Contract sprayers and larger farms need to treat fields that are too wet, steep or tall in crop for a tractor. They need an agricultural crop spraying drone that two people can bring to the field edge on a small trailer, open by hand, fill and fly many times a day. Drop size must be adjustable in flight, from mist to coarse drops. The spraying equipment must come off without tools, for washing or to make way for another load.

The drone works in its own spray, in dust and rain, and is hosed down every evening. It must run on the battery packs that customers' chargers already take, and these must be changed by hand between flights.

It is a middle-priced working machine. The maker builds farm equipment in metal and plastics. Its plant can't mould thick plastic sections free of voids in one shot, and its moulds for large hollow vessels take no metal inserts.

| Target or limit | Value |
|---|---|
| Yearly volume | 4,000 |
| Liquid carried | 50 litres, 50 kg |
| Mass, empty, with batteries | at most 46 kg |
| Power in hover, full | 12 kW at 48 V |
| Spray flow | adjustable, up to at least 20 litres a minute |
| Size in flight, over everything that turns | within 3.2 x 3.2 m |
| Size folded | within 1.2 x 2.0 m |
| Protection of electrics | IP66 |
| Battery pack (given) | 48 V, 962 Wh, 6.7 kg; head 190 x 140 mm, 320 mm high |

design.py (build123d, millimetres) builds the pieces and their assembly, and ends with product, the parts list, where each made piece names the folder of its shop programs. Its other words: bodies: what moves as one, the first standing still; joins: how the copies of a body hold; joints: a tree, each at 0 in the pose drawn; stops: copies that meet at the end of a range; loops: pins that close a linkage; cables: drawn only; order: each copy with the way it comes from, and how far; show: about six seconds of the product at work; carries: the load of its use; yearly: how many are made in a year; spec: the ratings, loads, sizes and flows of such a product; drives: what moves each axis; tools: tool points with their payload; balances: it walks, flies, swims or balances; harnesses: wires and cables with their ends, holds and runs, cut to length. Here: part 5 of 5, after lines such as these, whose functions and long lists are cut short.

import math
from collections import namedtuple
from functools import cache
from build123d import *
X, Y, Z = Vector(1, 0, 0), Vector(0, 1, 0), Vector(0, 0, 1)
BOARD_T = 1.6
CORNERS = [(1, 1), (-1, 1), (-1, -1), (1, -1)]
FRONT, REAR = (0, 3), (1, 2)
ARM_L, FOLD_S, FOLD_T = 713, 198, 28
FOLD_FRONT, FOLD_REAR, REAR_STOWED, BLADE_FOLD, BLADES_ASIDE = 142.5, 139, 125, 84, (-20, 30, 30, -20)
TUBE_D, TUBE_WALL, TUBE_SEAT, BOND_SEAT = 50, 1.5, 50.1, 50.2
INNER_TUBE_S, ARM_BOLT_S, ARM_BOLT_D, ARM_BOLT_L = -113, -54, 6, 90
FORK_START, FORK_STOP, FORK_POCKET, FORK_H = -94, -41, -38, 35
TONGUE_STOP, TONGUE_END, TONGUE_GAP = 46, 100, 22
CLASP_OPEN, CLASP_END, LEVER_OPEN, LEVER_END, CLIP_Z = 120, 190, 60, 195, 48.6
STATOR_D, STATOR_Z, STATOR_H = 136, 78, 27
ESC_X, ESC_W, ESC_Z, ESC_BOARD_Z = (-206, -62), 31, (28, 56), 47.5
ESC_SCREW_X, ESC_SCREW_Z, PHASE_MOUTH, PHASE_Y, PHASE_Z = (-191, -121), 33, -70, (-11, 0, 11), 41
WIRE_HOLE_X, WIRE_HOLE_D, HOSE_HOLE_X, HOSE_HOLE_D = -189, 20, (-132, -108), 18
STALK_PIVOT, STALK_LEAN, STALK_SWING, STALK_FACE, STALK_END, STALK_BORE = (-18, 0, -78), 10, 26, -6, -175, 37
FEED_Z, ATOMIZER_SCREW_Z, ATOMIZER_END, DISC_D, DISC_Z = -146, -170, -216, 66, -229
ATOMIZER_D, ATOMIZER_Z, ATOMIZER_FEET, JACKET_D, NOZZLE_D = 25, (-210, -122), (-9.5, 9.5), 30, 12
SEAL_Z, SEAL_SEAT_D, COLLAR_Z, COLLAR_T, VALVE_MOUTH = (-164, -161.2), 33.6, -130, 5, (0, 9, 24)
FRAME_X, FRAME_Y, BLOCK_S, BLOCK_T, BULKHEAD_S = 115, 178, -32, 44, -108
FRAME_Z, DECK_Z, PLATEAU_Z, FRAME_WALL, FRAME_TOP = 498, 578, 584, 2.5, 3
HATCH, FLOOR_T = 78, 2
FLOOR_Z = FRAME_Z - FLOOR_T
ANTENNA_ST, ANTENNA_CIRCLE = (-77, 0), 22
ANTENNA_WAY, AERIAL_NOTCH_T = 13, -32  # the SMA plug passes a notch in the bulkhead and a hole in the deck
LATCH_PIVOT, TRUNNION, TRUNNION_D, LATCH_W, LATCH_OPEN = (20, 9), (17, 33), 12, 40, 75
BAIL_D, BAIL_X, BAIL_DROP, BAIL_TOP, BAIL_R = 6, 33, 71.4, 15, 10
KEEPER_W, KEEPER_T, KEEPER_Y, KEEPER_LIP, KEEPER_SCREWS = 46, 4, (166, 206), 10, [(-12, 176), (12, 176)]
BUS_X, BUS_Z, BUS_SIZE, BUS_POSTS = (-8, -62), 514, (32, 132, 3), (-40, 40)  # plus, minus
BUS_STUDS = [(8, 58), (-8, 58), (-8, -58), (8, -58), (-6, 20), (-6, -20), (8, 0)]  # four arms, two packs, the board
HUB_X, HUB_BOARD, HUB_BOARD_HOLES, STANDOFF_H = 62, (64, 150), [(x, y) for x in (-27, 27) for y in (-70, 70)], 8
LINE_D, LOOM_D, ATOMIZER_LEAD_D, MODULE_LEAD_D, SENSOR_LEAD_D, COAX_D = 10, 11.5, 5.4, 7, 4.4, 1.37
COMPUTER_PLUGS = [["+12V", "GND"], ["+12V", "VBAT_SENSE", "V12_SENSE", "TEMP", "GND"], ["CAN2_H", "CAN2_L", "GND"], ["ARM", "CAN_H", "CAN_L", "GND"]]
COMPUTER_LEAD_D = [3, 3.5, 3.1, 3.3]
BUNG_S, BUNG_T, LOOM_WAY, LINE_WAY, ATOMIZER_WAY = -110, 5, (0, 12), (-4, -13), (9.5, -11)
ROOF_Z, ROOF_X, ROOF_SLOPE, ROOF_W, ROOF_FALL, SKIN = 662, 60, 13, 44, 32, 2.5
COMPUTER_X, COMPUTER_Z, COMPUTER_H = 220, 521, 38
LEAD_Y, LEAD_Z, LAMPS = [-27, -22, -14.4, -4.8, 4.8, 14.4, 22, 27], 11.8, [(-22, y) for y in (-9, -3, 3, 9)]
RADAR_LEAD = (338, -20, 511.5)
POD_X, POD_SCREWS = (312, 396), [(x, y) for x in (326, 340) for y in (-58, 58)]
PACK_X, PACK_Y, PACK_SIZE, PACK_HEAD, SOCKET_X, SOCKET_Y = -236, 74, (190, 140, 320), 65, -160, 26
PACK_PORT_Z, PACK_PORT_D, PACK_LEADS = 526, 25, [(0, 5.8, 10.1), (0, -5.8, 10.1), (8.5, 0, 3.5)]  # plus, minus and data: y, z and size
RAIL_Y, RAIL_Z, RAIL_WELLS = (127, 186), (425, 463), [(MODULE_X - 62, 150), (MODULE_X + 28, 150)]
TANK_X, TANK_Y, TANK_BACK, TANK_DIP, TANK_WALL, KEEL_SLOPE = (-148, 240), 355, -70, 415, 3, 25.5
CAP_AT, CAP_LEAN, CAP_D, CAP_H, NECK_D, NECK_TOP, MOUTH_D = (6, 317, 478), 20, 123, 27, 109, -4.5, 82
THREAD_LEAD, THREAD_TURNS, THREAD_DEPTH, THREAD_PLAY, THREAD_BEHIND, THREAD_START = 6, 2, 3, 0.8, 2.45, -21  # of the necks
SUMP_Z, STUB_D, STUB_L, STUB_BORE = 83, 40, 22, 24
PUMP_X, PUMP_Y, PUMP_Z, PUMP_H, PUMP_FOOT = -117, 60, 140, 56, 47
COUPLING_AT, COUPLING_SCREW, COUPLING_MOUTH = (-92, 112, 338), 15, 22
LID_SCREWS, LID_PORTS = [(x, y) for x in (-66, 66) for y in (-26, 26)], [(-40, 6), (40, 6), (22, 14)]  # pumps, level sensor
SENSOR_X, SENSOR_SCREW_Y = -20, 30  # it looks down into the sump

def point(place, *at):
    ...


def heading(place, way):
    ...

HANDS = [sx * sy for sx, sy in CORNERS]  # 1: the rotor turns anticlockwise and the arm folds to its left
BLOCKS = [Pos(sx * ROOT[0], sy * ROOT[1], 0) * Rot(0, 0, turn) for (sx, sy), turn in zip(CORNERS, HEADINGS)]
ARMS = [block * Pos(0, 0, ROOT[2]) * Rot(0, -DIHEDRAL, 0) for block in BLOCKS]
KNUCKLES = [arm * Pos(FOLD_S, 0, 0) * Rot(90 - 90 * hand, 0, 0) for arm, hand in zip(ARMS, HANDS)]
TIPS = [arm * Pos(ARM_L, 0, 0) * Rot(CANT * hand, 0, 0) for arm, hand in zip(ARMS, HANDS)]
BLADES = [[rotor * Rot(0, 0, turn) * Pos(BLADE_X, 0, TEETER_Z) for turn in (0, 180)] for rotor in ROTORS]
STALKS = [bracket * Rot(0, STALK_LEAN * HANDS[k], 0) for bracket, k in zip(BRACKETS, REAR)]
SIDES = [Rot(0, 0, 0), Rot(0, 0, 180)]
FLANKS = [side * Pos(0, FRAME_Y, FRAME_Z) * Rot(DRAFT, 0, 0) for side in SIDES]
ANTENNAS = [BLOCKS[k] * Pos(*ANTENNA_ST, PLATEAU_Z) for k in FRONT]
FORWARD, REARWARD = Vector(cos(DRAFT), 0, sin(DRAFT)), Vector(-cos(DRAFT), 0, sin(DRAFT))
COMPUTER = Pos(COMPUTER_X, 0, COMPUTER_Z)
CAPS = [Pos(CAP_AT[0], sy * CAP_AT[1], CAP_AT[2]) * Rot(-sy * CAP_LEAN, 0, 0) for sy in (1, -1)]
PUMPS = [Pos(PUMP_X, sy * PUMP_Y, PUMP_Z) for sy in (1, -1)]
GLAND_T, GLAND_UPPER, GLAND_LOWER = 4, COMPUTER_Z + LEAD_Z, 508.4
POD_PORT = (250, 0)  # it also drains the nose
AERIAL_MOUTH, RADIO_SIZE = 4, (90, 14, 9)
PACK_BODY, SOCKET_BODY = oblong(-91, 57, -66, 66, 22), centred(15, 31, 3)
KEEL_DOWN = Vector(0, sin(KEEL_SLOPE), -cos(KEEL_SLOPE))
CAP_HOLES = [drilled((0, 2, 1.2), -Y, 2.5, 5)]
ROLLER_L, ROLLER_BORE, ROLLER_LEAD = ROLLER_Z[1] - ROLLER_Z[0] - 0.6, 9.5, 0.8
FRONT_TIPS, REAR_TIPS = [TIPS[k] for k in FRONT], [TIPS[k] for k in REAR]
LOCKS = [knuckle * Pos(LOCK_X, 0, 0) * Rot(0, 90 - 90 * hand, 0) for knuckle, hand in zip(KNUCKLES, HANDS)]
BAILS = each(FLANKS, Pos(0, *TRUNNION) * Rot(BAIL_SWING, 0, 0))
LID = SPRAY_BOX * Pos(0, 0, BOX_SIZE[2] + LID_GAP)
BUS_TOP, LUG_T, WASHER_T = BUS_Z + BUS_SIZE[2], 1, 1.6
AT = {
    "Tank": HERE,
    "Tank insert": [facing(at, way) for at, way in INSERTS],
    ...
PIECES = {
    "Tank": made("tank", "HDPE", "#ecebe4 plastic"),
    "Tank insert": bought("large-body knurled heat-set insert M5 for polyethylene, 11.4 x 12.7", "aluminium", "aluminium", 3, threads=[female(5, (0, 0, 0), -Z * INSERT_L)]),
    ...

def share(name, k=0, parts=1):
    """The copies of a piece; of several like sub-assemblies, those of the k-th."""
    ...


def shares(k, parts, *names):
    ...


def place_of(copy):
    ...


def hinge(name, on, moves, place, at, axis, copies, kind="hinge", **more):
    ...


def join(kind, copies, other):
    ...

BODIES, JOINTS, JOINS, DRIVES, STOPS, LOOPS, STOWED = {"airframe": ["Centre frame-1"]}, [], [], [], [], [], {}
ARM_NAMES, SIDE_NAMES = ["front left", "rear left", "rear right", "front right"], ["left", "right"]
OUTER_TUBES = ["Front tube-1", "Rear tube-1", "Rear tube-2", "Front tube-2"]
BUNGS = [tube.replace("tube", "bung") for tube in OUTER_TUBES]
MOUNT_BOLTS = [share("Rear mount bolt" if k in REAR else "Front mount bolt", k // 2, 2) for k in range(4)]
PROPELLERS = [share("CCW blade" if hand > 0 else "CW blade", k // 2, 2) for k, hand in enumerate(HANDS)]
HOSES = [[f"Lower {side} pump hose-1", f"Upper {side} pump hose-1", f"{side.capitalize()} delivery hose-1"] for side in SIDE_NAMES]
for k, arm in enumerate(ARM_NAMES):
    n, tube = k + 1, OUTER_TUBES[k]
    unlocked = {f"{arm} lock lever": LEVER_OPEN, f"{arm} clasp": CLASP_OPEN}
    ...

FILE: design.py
for k, side in enumerate(SIDE_NAMES):
    n, arm = k + 1, f"{ARM_NAMES[REAR[k]]} arm"
    BODIES[arm] += shares(k, 2, "Stalk bracket", "Slot liner")
    hinge(f"{side} stalk", arm, f"{side} stalk", STALKS[k], (0, STALK_FACE, 0), -Y * HANDS[REAR[k]],
          shares(k, 2, "Stalk", "Stalk knob", "Stalk nut", "Drip valve", "Feed housing", "Motor collar", "Atomizer motor", "Atomizer motor screw", "Atomizer seal", "Atomizer screw"),
          range=[STALK_LEAN - STALK_SWING, STALK_LEAN + STALK_SWING], holds_by=[f"Stalk bracket-{n}", f"Stalk-{n}"])
    hinge(f"{side} atomizer", f"{side} stalk", f"{side} atomizer disc", STALKS[k], (0, 0, ATOMIZER_END), -Z, shares(k, 2, "Atomizer shaft", "Atomizer disc", "Disc screw"))
    # The finest mist, at 16,000 rpm, is for up to 3.3 litres a minute; the pump's full 11 leave as coarse drops, at 4,800 rpm.
    DRIVES.append(dict(joint=f"{side} atomizer", by=[f"Atomizer motor-{n}", f"Atomizer shaft-{n}"], rated=0.1, peak=0.3, speed=16000 * 6))
    hinge(f"{side} pump", "airframe", f"{side} pump rotor", PUMPS[k], (0, 0, PUMP_H), Z * (1 - 2 * k), shares(k, 2, "Pump shaft", "Pump spider", "Roller pin", "Roller bearing inner", "Pump bearing inner"))
    DRIVES.append(dict(joint=f"{side} pump", by=[f"Pump motor-{n}", f"Pump shaft-{n}"], rated=2, peak=3, speed=520 * 6))  # two 10 mm hoses give 21 ml a turn: 11 litres a minute
    for i, roller in enumerate(share("Pump roller", k, 2)):
        inner, outer = (share(f"Roller bearing {race}", 3 * k + i, 6) for race in ("inner", "outer"))
        hinge(f"{side} roller {i + 1}", f"{side} pump rotor", f"{side} roller {i + 1}", place_of(roller), (0, 0, ROLLER_L / 2), Z, [roller, *outer])  # it rolls on the hoses
        join("press", outer, roller)
        join("press", inner, share("Roller pin", k, 2)[i])
    hinge(f"{side} latch", "airframe", f"{side} latch lever", FLANKS[k], (0, *LATCH_PIVOT), -X, shares(k, 2, "Latch lever", "Latch catch pin"), range=[0, LATCH_OPEN],
          holds_by=[f"Latch clip-{n}", f"Latch catch pin-{n}"])
    join("press", [f"Latch catch pin-{n}"], f"Latch lever-{n}")
    join("press", [f"Latch pin-{n}"], f"Latch base-{n}")
    hinge(f"{side} bail", f"{side} latch lever", f"{side} bail", BAILS[k], (0, 0, 0), X, shares(k, 2, "Trunnion", "Trunnion clip", "Bail", "Bail nut"))
    hinge(f"{side} filler cap", "airframe", f"{side} filler cap", CAPS[k], (0, 0, THREAD_START), Z, shares(k, 2, "Filler cap", "Cap gasket", "Vent valve"),
          kind="screw", pitch=THREAD_LEAD, range=[0, 360], comes_out=True, holds_by=[f"Cap gasket-{n}", "Tank-1"])
    LOOPS.append(dict(between=["airframe", f"{side} bail"], type="slot", at=point(BAILS[k], 0, 0, -BAIL_DROP), axis=X, along=Z))  # with the lever open the bail swings out under the lip
    STOPS.append(dict(joint=f"{side} latch", at=0, between=[f"Latch lever-{n}", f"Latch base-{n}"]))  # 2 mm past centre
    upper, lower = share("Pump spider", k, 2)
    join("press", share("Roller pin", k, 2), upper)
    join("press", share("Roller pin", k, 2), lower)
    join("press", [f"Pump bearing outer-{n}"], f"Pump cover-{n}")
    join("press", [f"Motor collar-{n}"], f"Atomizer motor-{n}")
    join("glue", [f"Stalk nut-{n}"], f"Stalk-{n}")  # it stays in when the knob is undone; the ribs take the torque
    join("press", HOSES[k], f"Manifold-{n}")
    join("press", HOSES[k][:2], "Sump outlet-1")
    join("press", HOSES[k][2:], f"Hose coupling-{n}")
    for i, hose in enumerate(HOSES[k]):
        join("clamp", share("Hose clamp", 3 * k + i, 6), hose)
    join("glue", [f"Slot liner-{n}"], f"Rear tube-{n}")
    join("press", [f"Cap gasket-{n}", f"Vent valve-{n}"], f"Filler cap-{n}")
    join("rests", [f"Neck strainer-{n}"], "Tank-1")
    join("press", share("Terminal nut", k, 2), f"Bus bar-{n}")
    join("crimp", share("Leg nut", k, 2), f"Leg frame-{n}")
    join("rests", share("Module seat", k, 2), f"{side.capitalize()} rail-1")  # the latches draw the seats down on their cones

join("press", share("Tank insert"), "Tank-1")  # set hot, as the rotational mould takes no inserts
join("press", ["Tank-1", "Sump outlet-1"], "Sump cuff-1")
join("clamp", share("Cuff clip"), "Sump cuff-1")
join("press", [*shares(0, 1, "Seat nut", "Floor nut"), *share("Standoff", 0, 2)], "Floor plate-1")
join("snap", shares(0, 1, "Tie mount", "Breather"), "Floor plate-1")
join("press", share("Standoff", 1, 2), "Computer floor-1")
join("glue", share("Light pipe"), "Computer case-1")  # the glue seals their holes
join("glue", ["Lead gland-1"], "Computer case-1")
join("glue", share("Radio antenna"), "Nose tray-1")
join("glue", ["Floor plate-1", "Window gland-1"], "Centre frame-1")  # a bead of sealant under the rim, round the gland and in its slits
join("press", ["Hatch plug-1"], "Centre frame-1")
join("press", share("Pack gland"), "Battery tray-1")
join("snap", share("Battery"), "Battery tray-1")  # by the catch on each pack


# Order of assembly

def put(copies, way=None, travel=60):
    step = {"put": [copies] if isinstance(copies, str) else copies}
    return step if way is None else {**step, "from": way, "travel": travel}


def driven(copies, travel=30):
    """Steps for screws, nuts and pins, each of which comes along its own axis."""
    ways = {}
    for copy in copies:
        ways.setdefault(tuple(round(v, 5) for v in heading(place_of(copy), Z)), []).append(copy)
    return [put(same, way, travel) for way, same in ways.items()]


def group(name, steps, way, travel):
    return [{"group": name, "steps": steps}, put(f"@{name}", way, travel)]


def cap_steps(k):
    name = f"{SIDE_NAMES[k]} cap"
    return [{"group": name, "steps": [put(f"Filler cap-{k + 1}"), put(f"Cap gasket-{k + 1}", heading(CAPS[k], -Z), 30), *driven([f"Vent valve-{k + 1}"])]},
            {**put(f"@{name}", heading(CAPS[k], Z), 25), "lead": THREAD_LEAD, "at": CAPS[k].position}]


def leg_steps(k):
    side, mine = SIDE_NAMES[k], lambda name: share(name, k, 2)
    return [*group(f"{side} leg", [put(mine("Leg frame")), *driven(mine("Leg nut"))], heading(SIDES[k], X.cross(KEEL_DOWN)), 260), *driven(mine("Arch screw"), 45),
            put(f"{side.capitalize()} rail-1", Z, 100), *driven(mine("Leg bolt") + mine("Rail screw"), 70), put(mine("Keeper"), Z), *driven(mine("Keeper screw"))]


def latch_steps(k):
    mine, out = lambda name: share(name, k, 2), heading(FLANKS[k], Y)
    lever = [put(mine("Latch lever")), *driven(mine("Latch catch pin"), 45), put(mine("Trunnion"), X, 70), put(mine("Trunnion clip"), heading(BAILS[k], Y), 25)]
    return [put(mine("Latch base"), out), *driven(mine("Latch screw")), put(mine("Latch clip"), out, 20), *driven(mine("Latch clip screw")),
            *group(f"{SIDE_NAMES[k]} latch", lever, out, 40), *driven(mine("Latch pin"), 41)]


def pump_steps(k):
    side, mine = SIDE_NAMES[k], lambda *names: shares(k, 2, *names)
    upper, lower = mine("Pump spider")
    rotor = [put(lower), *driven(mine("Roller pin"))]
    for i, roller in enumerate(mine("Pump roller")):
        bearings = [put(shares(6 * k + 2 * i + j, 12, "Roller bearing inner", "Roller bearing outer"), way, 15) for j, way in enumerate((-Z, Z))]
        rotor += group(f"{side} roller {i + 1}", [put(roller), *bearings], Z, 60)
    cover = [put(mine("Pump cover")), put(mine("Pump bearing inner", "Pump bearing outer"), Z)]
    # The hoses are laid into the open track; the rotor is then turned as it is pushed in.
    pump = [put(mine("Pump head")), put(mine("Pump motor", "Pump shaft"), Z, 80), *driven(mine("Pump motor screw"), 70), put(mine("Hose grommet"), -Z),
            *({"put": [hose], "in_place": "threaded"} for hose in HOSES[k][1::-1]),
            *group(f"{side} pump rotor", [*rotor, put(upper, Z)], -Z, 70), *group(f"{side} pump cover", cover, -Z, 20), *driven(mine("Pump cover screw"))]
    return [*group(f"{side} pump", pump, -X, 120), *driven(mine("Pump screw"), 110)]


def hose_steps(k):
    side, mine = SIDE_NAMES[k], lambda name: share(name, k, 2)
    manifold = [put(mine("Manifold")), *driven(mine("Diaphragm")), *driven(mine("Chamber cover")), *driven(mine("Chamber screw")), *driven(mine("Drain plug"))]
    return [*group(f"{side} manifold", manifold, -X, 40), put(mine("Hose coupling"), -X), *driven(mine("Coupling screw")),
            {"put": HOSES[k][2:], "in_place": "threaded"}, {"put": mine("Hose clamp"), "in_place": "opened"}]


def motor_steps(k):
    arm, mine, up = ARM_NAMES[k], lambda *names: shares(k, 4, *names), heading(TIPS[k], Z)
    lower, upper = (shares(2 * k + i, 8, "Motor bearing inner", "Motor bearing outer") for i in (0, 1))
    bell = [put(mine("Motor bell")), put(mine("Magnet ring"), -up), put(mine("Motor shaft"), -up), put(mine("Hub yoke"), up), *driven(mine("Yoke screw"), 70), put(mine("Teeter pad"), up)]
    return [put(mine("Motor base")), put(upper, -up, 90), put(mine("Bearing spacer", "Inner spacer"), -up, 80), put(lower, -up, 70), put(mine("Circlip"), -up), put(mine("Stator"), up),
            *group(f"{arm} bell", bell, up, 70), *driven(mine("Shaft washer"), 50), *driven(mine("Shaft screw"), 60)]


def stalk_steps(k):
    mine, up, out = lambda *names: shares(k, 2, *names), heading(STALKS[k], Z), heading(STALKS[k], Y)
    motor = [put(mine("Feed housing")), put(mine("Atomizer seal"), up, 20), put(mine("Atomizer motor", "Atomizer shaft"), up, 80), *driven(mine("Atomizer motor screw")), put(mine("Motor collar"), up, 20),
             put(mine("Atomizer disc"), -up, 20), *driven(mine("Disc screw"))]
    stalk = [put(mine("Stalk")), *driven(mine("Stalk nut")), put(mine("Drip valve"), out, 20), *group(f"{SIDE_NAMES[k]} atomizer", motor, -up, 60), *driven(mine("Atomizer screw"))]
    return [*group(f"{SIDE_NAMES[k]} stalk", stalk, out, 60), *driven(mine("Stalk knob"))]


def arm_steps(k):
    arm, mine = ARM_NAMES[k], lambda *names: shares(k, 4, *names)
    out, up, flank = heading(ARMS[k], X), heading(TIPS[k], Z), heading(KNUCKLES[k], Y)
    stub = [put(mine("Inner tube")), put(mine("Fork"), out, 70), *driven(mine("Fork rivet")), put(mine("Arm boot"), -out, 130), put(BUNGS[k], -out, 20), *driven(mine("Fold bush")), *driven(mine("Catch pin"), 45)]
    controller = [put(mine("Controller case")), put(mine("Thermal pad"), -up), *group(f"{arm} board", [put(mine("Controller board")), put(mine("Phase socket"), -up)], -up, 60),
                  *driven(mine("Controller board screw")), put(mine("Lamp pipe"), -out, 20)]
    outer = [put(OUTER_TUBES[k]), put(mine("Tongue"), -out, 70), *driven(mine("Tongue rivet")), put(mine("Motor mount"), out, 110), *driven(MOUNT_BOLTS[k], 110),
             *([put(shares(REAR.index(k), 2, "Stalk bracket", "Slot liner"), -up)] if k in REAR else []), *driven(mine("Mount nut"), 20), put(mine("Tip guard"), out), *driven(mine("Tip guard screw"), 75),
             put(mine("Controller saddle"), up), put(mine("Saddle strap"), -up), *driven(mine("Strap screw", "Arm grommet"), 45), *group(f"{arm} controller", controller, up, 40),
             *driven(mine("Controller screw")), put(mine("Arm lamp lens"), up), *group(f"{arm} motor", motor_steps(k), up, 60), *driven(mine("Motor washer")), *driven(mine("Motor screw"))]
    return [*group(f"{arm} stub", stub, out, 110), *driven(mine("Corner bumper")), *driven(mine("Arm bolt"), 115), *driven(mine("Arm nut"), 20),
            *group(f"{arm} outer arm", outer, flank, 90), *driven(mine("Fold pin")),
            *group(f"{arm} clasp", [put(mine("Clasp")), *driven(mine("Clasp pad"), 15)], flank, 60), *driven(mine("Clasp pin"), 45),
            *group(f"{arm} lever", [put(mine("Lock lever")), put(mine("Lever clip"), heading(LOCKS[k], -Z), 30), *driven(mine("Clip screw"))], heading(LOCKS[k], Z), 40), put(mine("Lever pin"), out, 45)]


def propeller_steps(k):
    mine, up = lambda name: share(name, k, 4), heading(TIPS[k], Z)
    steps = [put(mine("Blade clamp")), *driven(mine("Teeter bush"))]
    for i, blade in enumerate(PROPELLERS[k]):
        out, shots = heading(BLADES[k][i], X), [put(blade.replace("blade", "spar")), put(blade, up, 60)]
        steps += [put(share("Friction washer", 2 * k + i, 8), out), *group(f"{ARM_NAMES[k]} blade {i + 1}", [*shots, *driven(share("Blade bush", 2 * k + i, 8))], out, 60)]
    return [*group(f"{ARM_NAMES[k]} propeller", [*steps, *driven(mine("Blade bolt"), 45), *driven(mine("Blade nut")), *driven(mine("Teeter washer"))], up, 60),
            *driven(mine("Teeter pin"), 80), *driven(mine("Teeter nut"), 20)]


FLOOR_STEPS = [put("Floor plate-1"), *driven(shares(0, 1, "Seat nut", "Floor nut", "Tie mount", "Floor grommet", "Line grommet", "Module grommet", "Breather", "Insulator")), put(share("Standoff", 0, 2), -Z), *driven(share("Insulator screw", 0, 2)),
               *(step for k in (0, 1) for step in group(f"bus bar {k + 1}", [put(f"Bus bar-{k + 1}"), *driven(share("Terminal nut", k, 2))], Z, 60)),
               *driven(share("Insulator screw", 1, 2)), put("Distribution board-1", Z), *driven(share("Board screw", 0, 2)),
               put(share("Module seat"), -Z), *driven(share("Seat screw")), put("Nose guard-1", -Z), *driven(share("Nose guard screw"))]
COMPUTER_STEPS = [put("Computer floor-1"), put(share("Standoff", 1, 2), -Z), put("Flight board-1", Z), *driven(share("Board screw", 1, 2)), put("Lead gland-1", Z), put("Computer case-1", Z),
                  *driven(share("Case screw")), *driven(share("Light pipe"), 40)]
PLATFORM_STEPS = [
    put("Centre frame-1"), *group("floor", FLOOR_STEPS, -Z, 60), *driven(shares(0, 1, "Root screw", "Floor screw")), put("Nose tray-1", Vector(1, 0, 1)), *driven(share("Nose screw")),
    put("Obstacle radar-1", X), *driven(shares(0, 1, "Radar screw", "Radar side screw")), *driven(share("Radar side nut"), 15), put("Sensor pod-1", -Z), *driven(share("Pod screw"), 80),
    *driven(share("Damper"), 100), *driven(share("Damper nut"), 15), *group("flight computer", COMPUTER_STEPS, Z, 80), *driven(share("Damper screw"), 70),
    put(shares(0, 1, "RTK antenna", "Radio antenna"), Z), *driven(share("Antenna screw"), 80), {"put": ["Window gland-1"], "in_place": "opened"},
    put("Battery tray-1", -X, 120), *driven(share("Tray screw"), 20), put(share("Pack gland"), REARWARD, 20), put(share("Battery socket"), Z), *driven(share("Socket screw")),
    *(step for k in range(4) for step in arm_steps(k)), *stalk_steps(0), *stalk_steps(1), *driven(share("Terminal screw"), 75),
    *driven(shares(0, 1, "Flank cover", "Seam strip")), *driven(shares(0, 1, "Cover screw", "Seam screw")), put("Hatch plug-1", Z),
    *latch_steps(0), *latch_steps(1), put("Deck cover-1", Z, 100), *driven(share("Deck screw"), 90), put("Hood-1", Z, 100), *driven(share("Hood screw")), put(share("Handle"), Z, 100), *driven(share("Handle screw"), 110)]
ORDER = [
    put("Tank-1"), *driven(share("Tank insert"), 16), *leg_steps(0), *leg_steps(1), put("Outlet strainer-1", -X), put("Sump cuff-1", -X), put("Sump outlet-1", -X),
    {"put": share("Cuff clip"), "in_place": "opened"}, *pump_steps(0), *pump_steps(1),
    put("Spray box-1", -X), *driven(share("Spray box screw"), 50), put("Spray board-1", -X), *driven(share("Spray board screw"), 40),
    *driven(share("Module socket")), *driven(share("Socket nut"), 10), put("Level sensor-1", Z), *driven(share("Sensor screw")),
    put("Lid gasket-1", -X), *group("spray lid", [put("Spray lid-1"), *driven(share("Lid grommet"))], -X, 40), *driven(share("Lid screw")), *hose_steps(0), *hose_steps(1),
    *group("flight platform", PLATFORM_STEPS, Z, 300),
    *(step for k, bail in enumerate(BAILS) for step in (
        {"put": [f"Bail-{k + 1}"], "path": [heading(bail, -Z) * 22, heading(bail, Y) * 18, Z * 260]}, *driven(share("Bail nut", k, 2), 15))),
    *(step for k in range(4) for step in propeller_steps(k)), put(share("Battery"), Z, 330), *driven(share("Neck strainer"), 65), *cap_steps(0), *cap_steps(1)]


# Wiring
# 48 V, 250 A in hover and 333 A at the motors' rating: two packs, each with its fuse and solid-state switch, feed the bus bars through 300 A sockets.
#   Each arm harness takes 63 A to a speed controller, whose phase leads take 100 A to the rotor motor. As on any multirotor these have no fuse: one that blew would drop the aircraft.
# 48 V from the distribution board, a fuse to each branch: each atomizer (5 A), the spray board by the module cable (8 A; 4 A to each pump), and the two converters (1 A, 2 A).
# 12 V: 1 A for the flight computer alone; 3.3 A for obstacle radar and sensor pod, which is also the computer's second feed. Controllers and spray board make their own 12 V and 3.3 V.
# Data: one CAN bus to the speed controllers and the packs, one to radar, pod, atomizers and spray board; the level sensor and the pumps' Hall pulses go to the spray board.
# Radio: the computer's link carries commands and telemetry; the pod sends its own video to the handset.
# Stop: the packs' buttons cut all power; the handset's motor cut, or a lost link on the ground, drops ARM, which shuts the four bridges.

HARNESSES = []
HUB = "Distribution board-1"
MOTOR_BUS, UNIT_BUS = [("ARM", 0.01), ("CAN_H", 0.05), ("CAN_L", 0.05), ("GND", 0.05)], [("CAN2_H", 0.05), ("CAN2_L", 0.05)]
CORE_COLOURS = ["white", "brown", "green", "yellow", "grey", "pink", "blue", "red"]  # DIN 47100


def plug(board, number, **more):
    return dict(board=board, ref=f"J{number}", **more)


def end(on, by, at, out, **more):
    return dict(on=on, by=by, at=Vector(at), out=Vector(out).normalized(), **more)


def lug(pole, stud, out, **more):
    x, y = BUS_STUDS[stud]
    return end(f"Bus bar-{pole + 1}", "ring M5", (BUS_X[pole] + x, y, BUS_TOP), out, row=Z, **more)


def aerial_plug(y):
    return end("Flight board-1", "U.FL", point(COMPUTER, -65.5, y, STANDOFF_H + BOARD_T + 1.3), Z, exit=-X, row=Y, after="Flight board-1", fitted_in_place=True, keyed="numbered sleeves")


def taped(on, at, along):
    return {"hold": dict(by="tape", on=on, at=at, along=along)}


def gripped(by, at, along=Z, **more):
    """A hold in a hole of a rubber piece, given in the piece's own frame."""
    return dict(by=by, at=point(place_of(by), *at), along=heading(place_of(by), along), **more)


def in_window(y, z):
    return {"gland": gripped("Window gland-1", (-GLAND_T / 2, y, z), X, after="Window gland-1")}


def cable(kind, d, cores=(), first_pin=1, **more):
    """A cable from end a to end b; cores are (net, amps) from pin 1 on."""
    listed = [[net, str(k + 1), str(k + first_pin), CORE_COLOURS[k], amps] for k, (net, amps) in enumerate(cores)]
    return {"kind": kind, "d": d, "from": "a", "to": "b", **({"cores": listed} if cores else {}), **more}


def harness(name, after, ends, runs, **more):
    """In a run, a number is the free length to the next end or hold."""
    HARNESSES.append(dict(name=name, after=after, ends=ends, runs=runs, **more))


def lead(name, after, a, b, kind, way, **more):
    harness(name, after, dict(a=a, b=b), [dict(via=["a", *way, "b"])], cables=[kind], **more)


def through_arm(k, t, z, leave):
    """From the bung, past the fold, to a station of the tip."""
    t *= HANDS[k]
    return [*(point(ARMS[k], s, t, z) for s in (ARM_BOLT_S, FOLD_S + FORK_START, FOLD_S, FOLD_S + TONGUE_END)), point(TIPS[k], leave, t / 2, z / 2)]


for k, (arm, (sx, sy)) in enumerate(zip(ARM_NAMES, CORNERS)):
    n, tip, tie = k + 1, TIPS[k], place_of(f"Tie mount-{k + 1}")
    harness(f"{arm} arm", f"Lever pin-{n}",
            dict(plus=lug(0, k, (0.2 * sx, sy, 0)), minus=lug(1, k, (0.8, sy, 0)), a=plug(HUB, k + 2), b=plug(f"Controller board-{n}", 1, out=heading(tip, -Z), after=f"Controller board-{n}")),
            [dict(via=["plus", 60, "tie"]), dict(via=["minus", 100 if k in FRONT else 70, "tie"]), dict(via=["a", 115 if k in FRONT else 130, (30, sy * 80, 536), "tie"]),
             dict(via=["tie", 125 if k in FRONT else 120, "bung", 685, *through_arm(k, *LOOM_WAY, WIRE_HOLE_X - 45), "hold", 17, "b"])],
            holds={"tie": dict(tie=f"Tie mount-{n}", at=point(tie, 0, 0, 22), along=heading(tie, X)), "bung": gripped(BUNGS[k], (*LOOM_WAY, 0)),
                   "hold": dict(by=f"Arm grommet-{n}", at=point(tip, WIRE_HOLE_X, 0, ESC_Z[0] - 0.5), along=heading(tip, Z), after=f"Arm grommet-{n}")},
            wires=[["+48V", "plus.1", "b.1", "AWG8 silicone red", 63], ["GND", "minus.1", "b.2", "AWG8 silicone black", 63]], cables=[cable("4x0.14 twisted flex cable", 3.8, MOTOR_BUS, 3)])
    harness(f"{arm} phases", f"@{arm} motor",
            dict(a=end(f"Phase socket-{n}", "bullet", point(tip, PHASE_MOUTH, 0, PHASE_Z), heading(tip, X), row=heading(tip, -Y), pitch=PHASE_Y[2], amps=170, mm2=25),
                 b=end(f"Stator-{n}", "lead", point(tip, -33, 0, STATOR_Z), heading(tip, -Z), row=heading(tip, -Y), pitch=10)),
            [dict(via=["a", 50, "b"], cover="bonded")], wires=[[phase, f"a.{i}", f"b.{i}", "AWG4 silicone black", 100] for i, phase in enumerate("UVW", 1)])

for k, (side, s) in enumerate(zip(SIDE_NAMES, (1, -1))):
    n, arm, stalk, tip = k + 1, REAR[k], STALKS[k], REAR_TIPS[k]
    tails = [end(f"Battery socket-{n}", "lead", (SOCKET_X + SOCKET_BODY[1][0], s * PACK_Y + y, PACK_PORT_Z + z), X) for y, z, _ in PACK_LEADS]
    ports = [{"gland": gripped(f"Pack gland-{n}", (3.75, y, z), X)} for y, z, _ in PACK_LEADS]
    for pole, (net, colour, out, way) in enumerate((("+48V", "red", 0.4, [110, (-62, s * 44, 534)]), ("GND", "black", 1.6, [66]))):
        harness(f"{side} pack {net}", "Socket screw-4", dict(a=tails[pole], b=lug(pole, 4 + k, (-1, s * out, 0), mm2=35)),
                [dict(via=["a", 38, "gland", *way, "b"])], holds=ports[pole], wires=[[net, "a.1", "b.1", f"35 mm2 silicone {colour}", 140]])
    lead(f"{side} pack data", "Socket screw-4", plug(HUB, 15 + k), tails[2], cable("3x0.14 twisted flex cable", PACK_LEADS[2][2], MOTOR_BUS[1:]),
         [120, (40, s * 82, 535), "hold", 110, "gland", 39], holds=ports[2] | taped("Floor plate-1", (-20, s * 90, FRAME_Z + 2), X))
    leave = [point(tip, sum(HOSE_HOLE_X) / 2, 0, -TUBE_D / 2)]
    lead(f"{side} spray line", "Stalk knob-2", end(f"Hose coupling-{n}", "fitting", point(place_of(f"Hose coupling-{n}"), 0, 0, COUPLING_MOUTH), Z, after="@flight platform"),
         end(f"Drip valve-{n}", "fitting", point(place_of(f"Drip valve-{n}"), *VALVE_MOUTH), heading(stalk, Z)), cable("PU hose 10x7.5", LINE_D),
         [150, "floor", 116, "bung", 965, *through_arm(arm, *LINE_WAY, HOSE_HOLE_X[0] - 40), *leave, point(tip, -60, s * 26, -90)],
         holds={"floor": gripped(f"Line grommet-{n}", (0, 0, FLOOR_T / 2)), "bung": gripped(BUNGS[arm], (*LINE_WAY, 0))})
    lead(f"{side} atomizer", "Stalk knob-2", plug(HUB, 13 + k, fitted_in_place=True, keyed="numbered sleeves"),
         end(f"Atomizer motor-{n}", "lead", point(stalk, 0, 6, ATOMIZER_Z[1]), heading(stalk, Z)), cable("4x0.5 flex cable", ATOMIZER_LEAD_D, [(f"+48V_{side[0].upper()}", 3.5), *UNIT_BUS, ("GND", 3.5)]),
         [280, (40, s * 84, 556), (-70, s * 146, 540), "bung", 1005, *through_arm(arm, *ATOMIZER_WAY, HOSE_HOLE_X[0] - 55), point(tip, HOSE_HOLE_X[0], 0, -TUBE_D / 2), point(tip, -78, 0, -90),
          point(stalk, -s * 12, 24, -70), point(stalk, 0, 16, -98)], holds={"bung": gripped(BUNGS[arm], (*ATOMIZER_WAY, 0))})
    gland = [[point(COMPUTER, x, s * y, LEAD_Z) for x in (-79, -90)] for y in LEAD_Y[-2:]]
    notch = [point(BLOCKS[FRONT[k]], u, s * AERIAL_NOTCH_T, z) for u, z in ((BULKHEAD_S - 15, FRAME_Z + 6), (BULKHEAD_S, FRAME_Z + 5), (BULKHEAD_S + 18, FRAME_Z + 16), (ANTENNA_ST[0], 556))]
    lead(f"{side} RTK antenna", "Damper screw-4", aerial_plug(s * LEAD_Y[-1]), end(f"RTK antenna-{n}", "SMA", point(ANTENNAS[k], 0, 0, AERIAL_MOUTH), -Z),
         cable("coax 1.37", COAX_D), [42, *gland[1], "gland", 280, (100, s * 50, 532), (100, s * 110, 516), *notch], holds=in_window(s * LEAD_Y[-1], GLAND_UPPER))
    radio = place_of(f"Radio antenna-{n}")
    lead(f"{side} radio antenna", "Damper screw-4", aerial_plug(s * LEAD_Y[-2]), end(f"Radio antenna-{n}", "SMA", point(radio, -RADIO_SIZE[0] / 2, 0, RADIO_SIZE[2] / 2), heading(radio, -X)),
         cable("coax 1.37", COAX_D), [110, *gland[0], (121, s * 34, 541), (134, s * 58, 544)])
    x, y = LID_PORTS[k]
    lead(f"{side} pump", "Lid gasket-1", plug("Spray board-1", 2 + k, fitted_in_place=True), end(f"Pump motor-{n}", "lead", point(PUMPS[k], 0, 0, PUMP_H + 90), Z),
         cable("4x0.34 flex cable", 4.8, [(f"+48V_P{n}", 2.5), ("GND", 2.5), (f"SPEED{n}", 0.01), (f"TACH{n}", 0.01)]), [100, point(LID, x, y, 2)])

for k, (y, nets, d) in enumerate(zip(LEAD_Y[2:6], COMPUTER_PLUGS, COMPUTER_LEAD_D)):
    cores = [(net, 0.7 if "+12V" in nets and net in ("+12V", "GND") else 0.05) for net in nets]  # either supply can carry the computer alone
    lead(f"computer lead {k + 1}", "Damper screw-4", plug("Flight board-1", k + 1, after="Flight board-1"), plug(HUB, k + 6, fitted_in_place=True), cable(f"{len(nets)}x0.14 twisted flex cable", d, cores),
         [36, point(COMPUTER, -90, y, LEAD_Z), "gland", 54], holds=in_window(y, GLAND_UPPER))

harness("board supply", "Board screw-4", dict(plus=lug(0, 6, X), minus=lug(1, 6, X), b=plug(HUB, 1)),
        [dict(via=["plus", 86, (22, 0, 536), "b"]), dict(via=["minus", 100, (-8, 0, 538), "b"])], wires=[["+48V", "plus.1", "b.2", "AWG16 silicone red", 13], ["GND", "minus.1", "b.1", "AWG16 silicone black", 13]])
lead("obstacle radar", "Radar screw-4", plug(HUB, 10), end("Obstacle radar-1", "lead", RADAR_LEAD, -X), cable("4x0.22 twisted flex cable", SENSOR_LEAD_D, [("+12V_S", 1), *UNIT_BUS, ("GND", 1)]),
     [17, "gland", 115, "hold", 125], holds=in_window(RADAR_LEAD[1], GLAND_LOWER) | taped("Nose tray-1", (COMPUTER_X, RADAR_LEAD[1], FRAME_Z + SKIN + 2.4), X))

lead("sensor pod", "Pod screw-4", plug(HUB, 11), end("Sensor pod-1", "lead", (POD_X[0], 0, FLOOR_Z - 22), -X), cable("4x0.22 twisted flex cable", SENSOR_LEAD_D, [("+12V_S", 0.85), *UNIT_BUS, ("GND", 0.85)]),
     [17, "gland", 85, "hold", 145, (POD_PORT[0] - 14, 0, FRAME_Z + 14), (*POD_PORT, FLOOR_Z)], holds=in_window(POD_PORT[1], GLAND_LOWER) | taped("Nose tray-1", (COMPUTER_X - 25, 0, FRAME_Z + SKIN + 2.4), X))
MODULE_CORES = [("+48V_M", 5.1), *UNIT_BUS, ("GND", 5.1)]
SOCKET = place_of("Module socket-1")
lead("module cable", "Board screw-4", plug(HUB, 12, fitted_in_place=True), end("Module socket-1", "M12 power 4", point(SOCKET, 0, 0, 14), heading(SOCKET, Z), after="@flight platform"),
     cable("4x1.0 twisted flex cable", MODULE_LEAD_D, MODULE_CORES), [210, (10, -22, 556), (-66, 0, 548), "floor", 53], holds={"floor": gripped("Module grommet-1", (0, 0, FLOOR_T / 2))})
harness("module socket", "Socket nut-1", dict(a=plug("Spray board-1", 1, fitted_in_place=True), b=end("Module socket-1", "lead", point(SOCKET, 0, 0, -8), heading(SOCKET, -Z), row=Y, pitch=2.6)), [dict(via=["a", 34, "b"])],
        wires=[[net.replace("_M", "").replace("2_", "_"), f"a.{i + 1}", f"b.{i + 1}", f"AWG18 PTFE {CORE_COLOURS[i]}", amps] for i, (net, amps) in enumerate(MODULE_CORES)])
x, y = LID_PORTS[2]
lead("level sensor", "Lid gasket-1", plug("Spray board-1", 4, fitted_in_place=True), end("Level sensor-1", "lead", (SENSOR_X - 20.4, 0, TANK_DIP + 13), -X),
     cable("3x0.14 flex cable", 3.4, [("+12V", 0.02), ("LEVEL", 0.01), ("GND", 0.02)]), [185, point(LID, x, y, 2), point(LID, x, y + 30, 22), (TANK_BACK - 10, -x, TANK_DIP + 13)])


TETHERS = [dict(d=2, finish="white plastic", through=[[f"{side} filler cap", point(cap, 0, 0, CAP_HOLES[0].at.Z), heading(cap, (0, -s, 0.6))],
                                                     ["airframe", Vector(CAP_AT[0], s * (KEEPER_SCREWS[0][1] + 6), RAIL_Z[1] + KEEPER_T + 1), Vector(0, -s, -0.2)]])
           for side, s, cap in zip(SIDE_NAMES, (1, -1), CAPS)]

SPIN = {**{f"{arm} rotor": 1440 for arm in ARM_NAMES}, **{f"{side} {unit}": turn for side in SIDE_NAMES for unit, turn in (("pump", 720), ("atomizer", 2880))}}
SHOW = [
    {"move": SPIN, "seconds": 3.5, "steady": True},
    {"move": {**{joint: SPIN.get(joint, 0) + angle for joint, angle in STOWED.items()}, **{f"{arm} lock lever": LEVER_OPEN for arm in ARM_NAMES}}, "seconds": 0.8},
    {"move": {f"{arm} clasp": CLASP_OPEN for arm in ARM_NAMES}, "seconds": 0.5},
    *({"move": {f"{ARM_NAMES[k]} fold": FOLD_FRONT if k in FRONT else REAR_STOWED}, "seconds": 0.55} for side in zip(FRONT, REAR) for k in side)]

product = {
    "name": "Folding quadcopter crop spraying drone, 50 litres",
    "yearly": 4000,
    "pieces": PIECES,
    "bodies": BODIES,
    "joins": JOINS,
    "joints": JOINTS,
    "stops": STOPS,
    "loops": LOOPS,
    "drives": DRIVES,
    "balances": True,  # it flies
    "tools": [{"on": "Tank-1", "at": [60, 0, TANK_DIP], "payload_kg": 50}],
    "carries": [{"on": ["Tank-1"], "newtons": 490}],
    "harnesses": HARNESSES,
    "cables": TETHERS,
    "order": ORDER,
    "show": SHOW,
    "spec": {"grams": 46000, "volts": 48, "watts": 12000, "ip": 66,
             "flows": [{"of": "water", "bar": 2, "in": [TANK_BACK - 10, 0, SUMP_Z], "out": point(coupling, 0, 0, 18), "bore": 6} for coupling in AT["Hose coupling"]]},
}
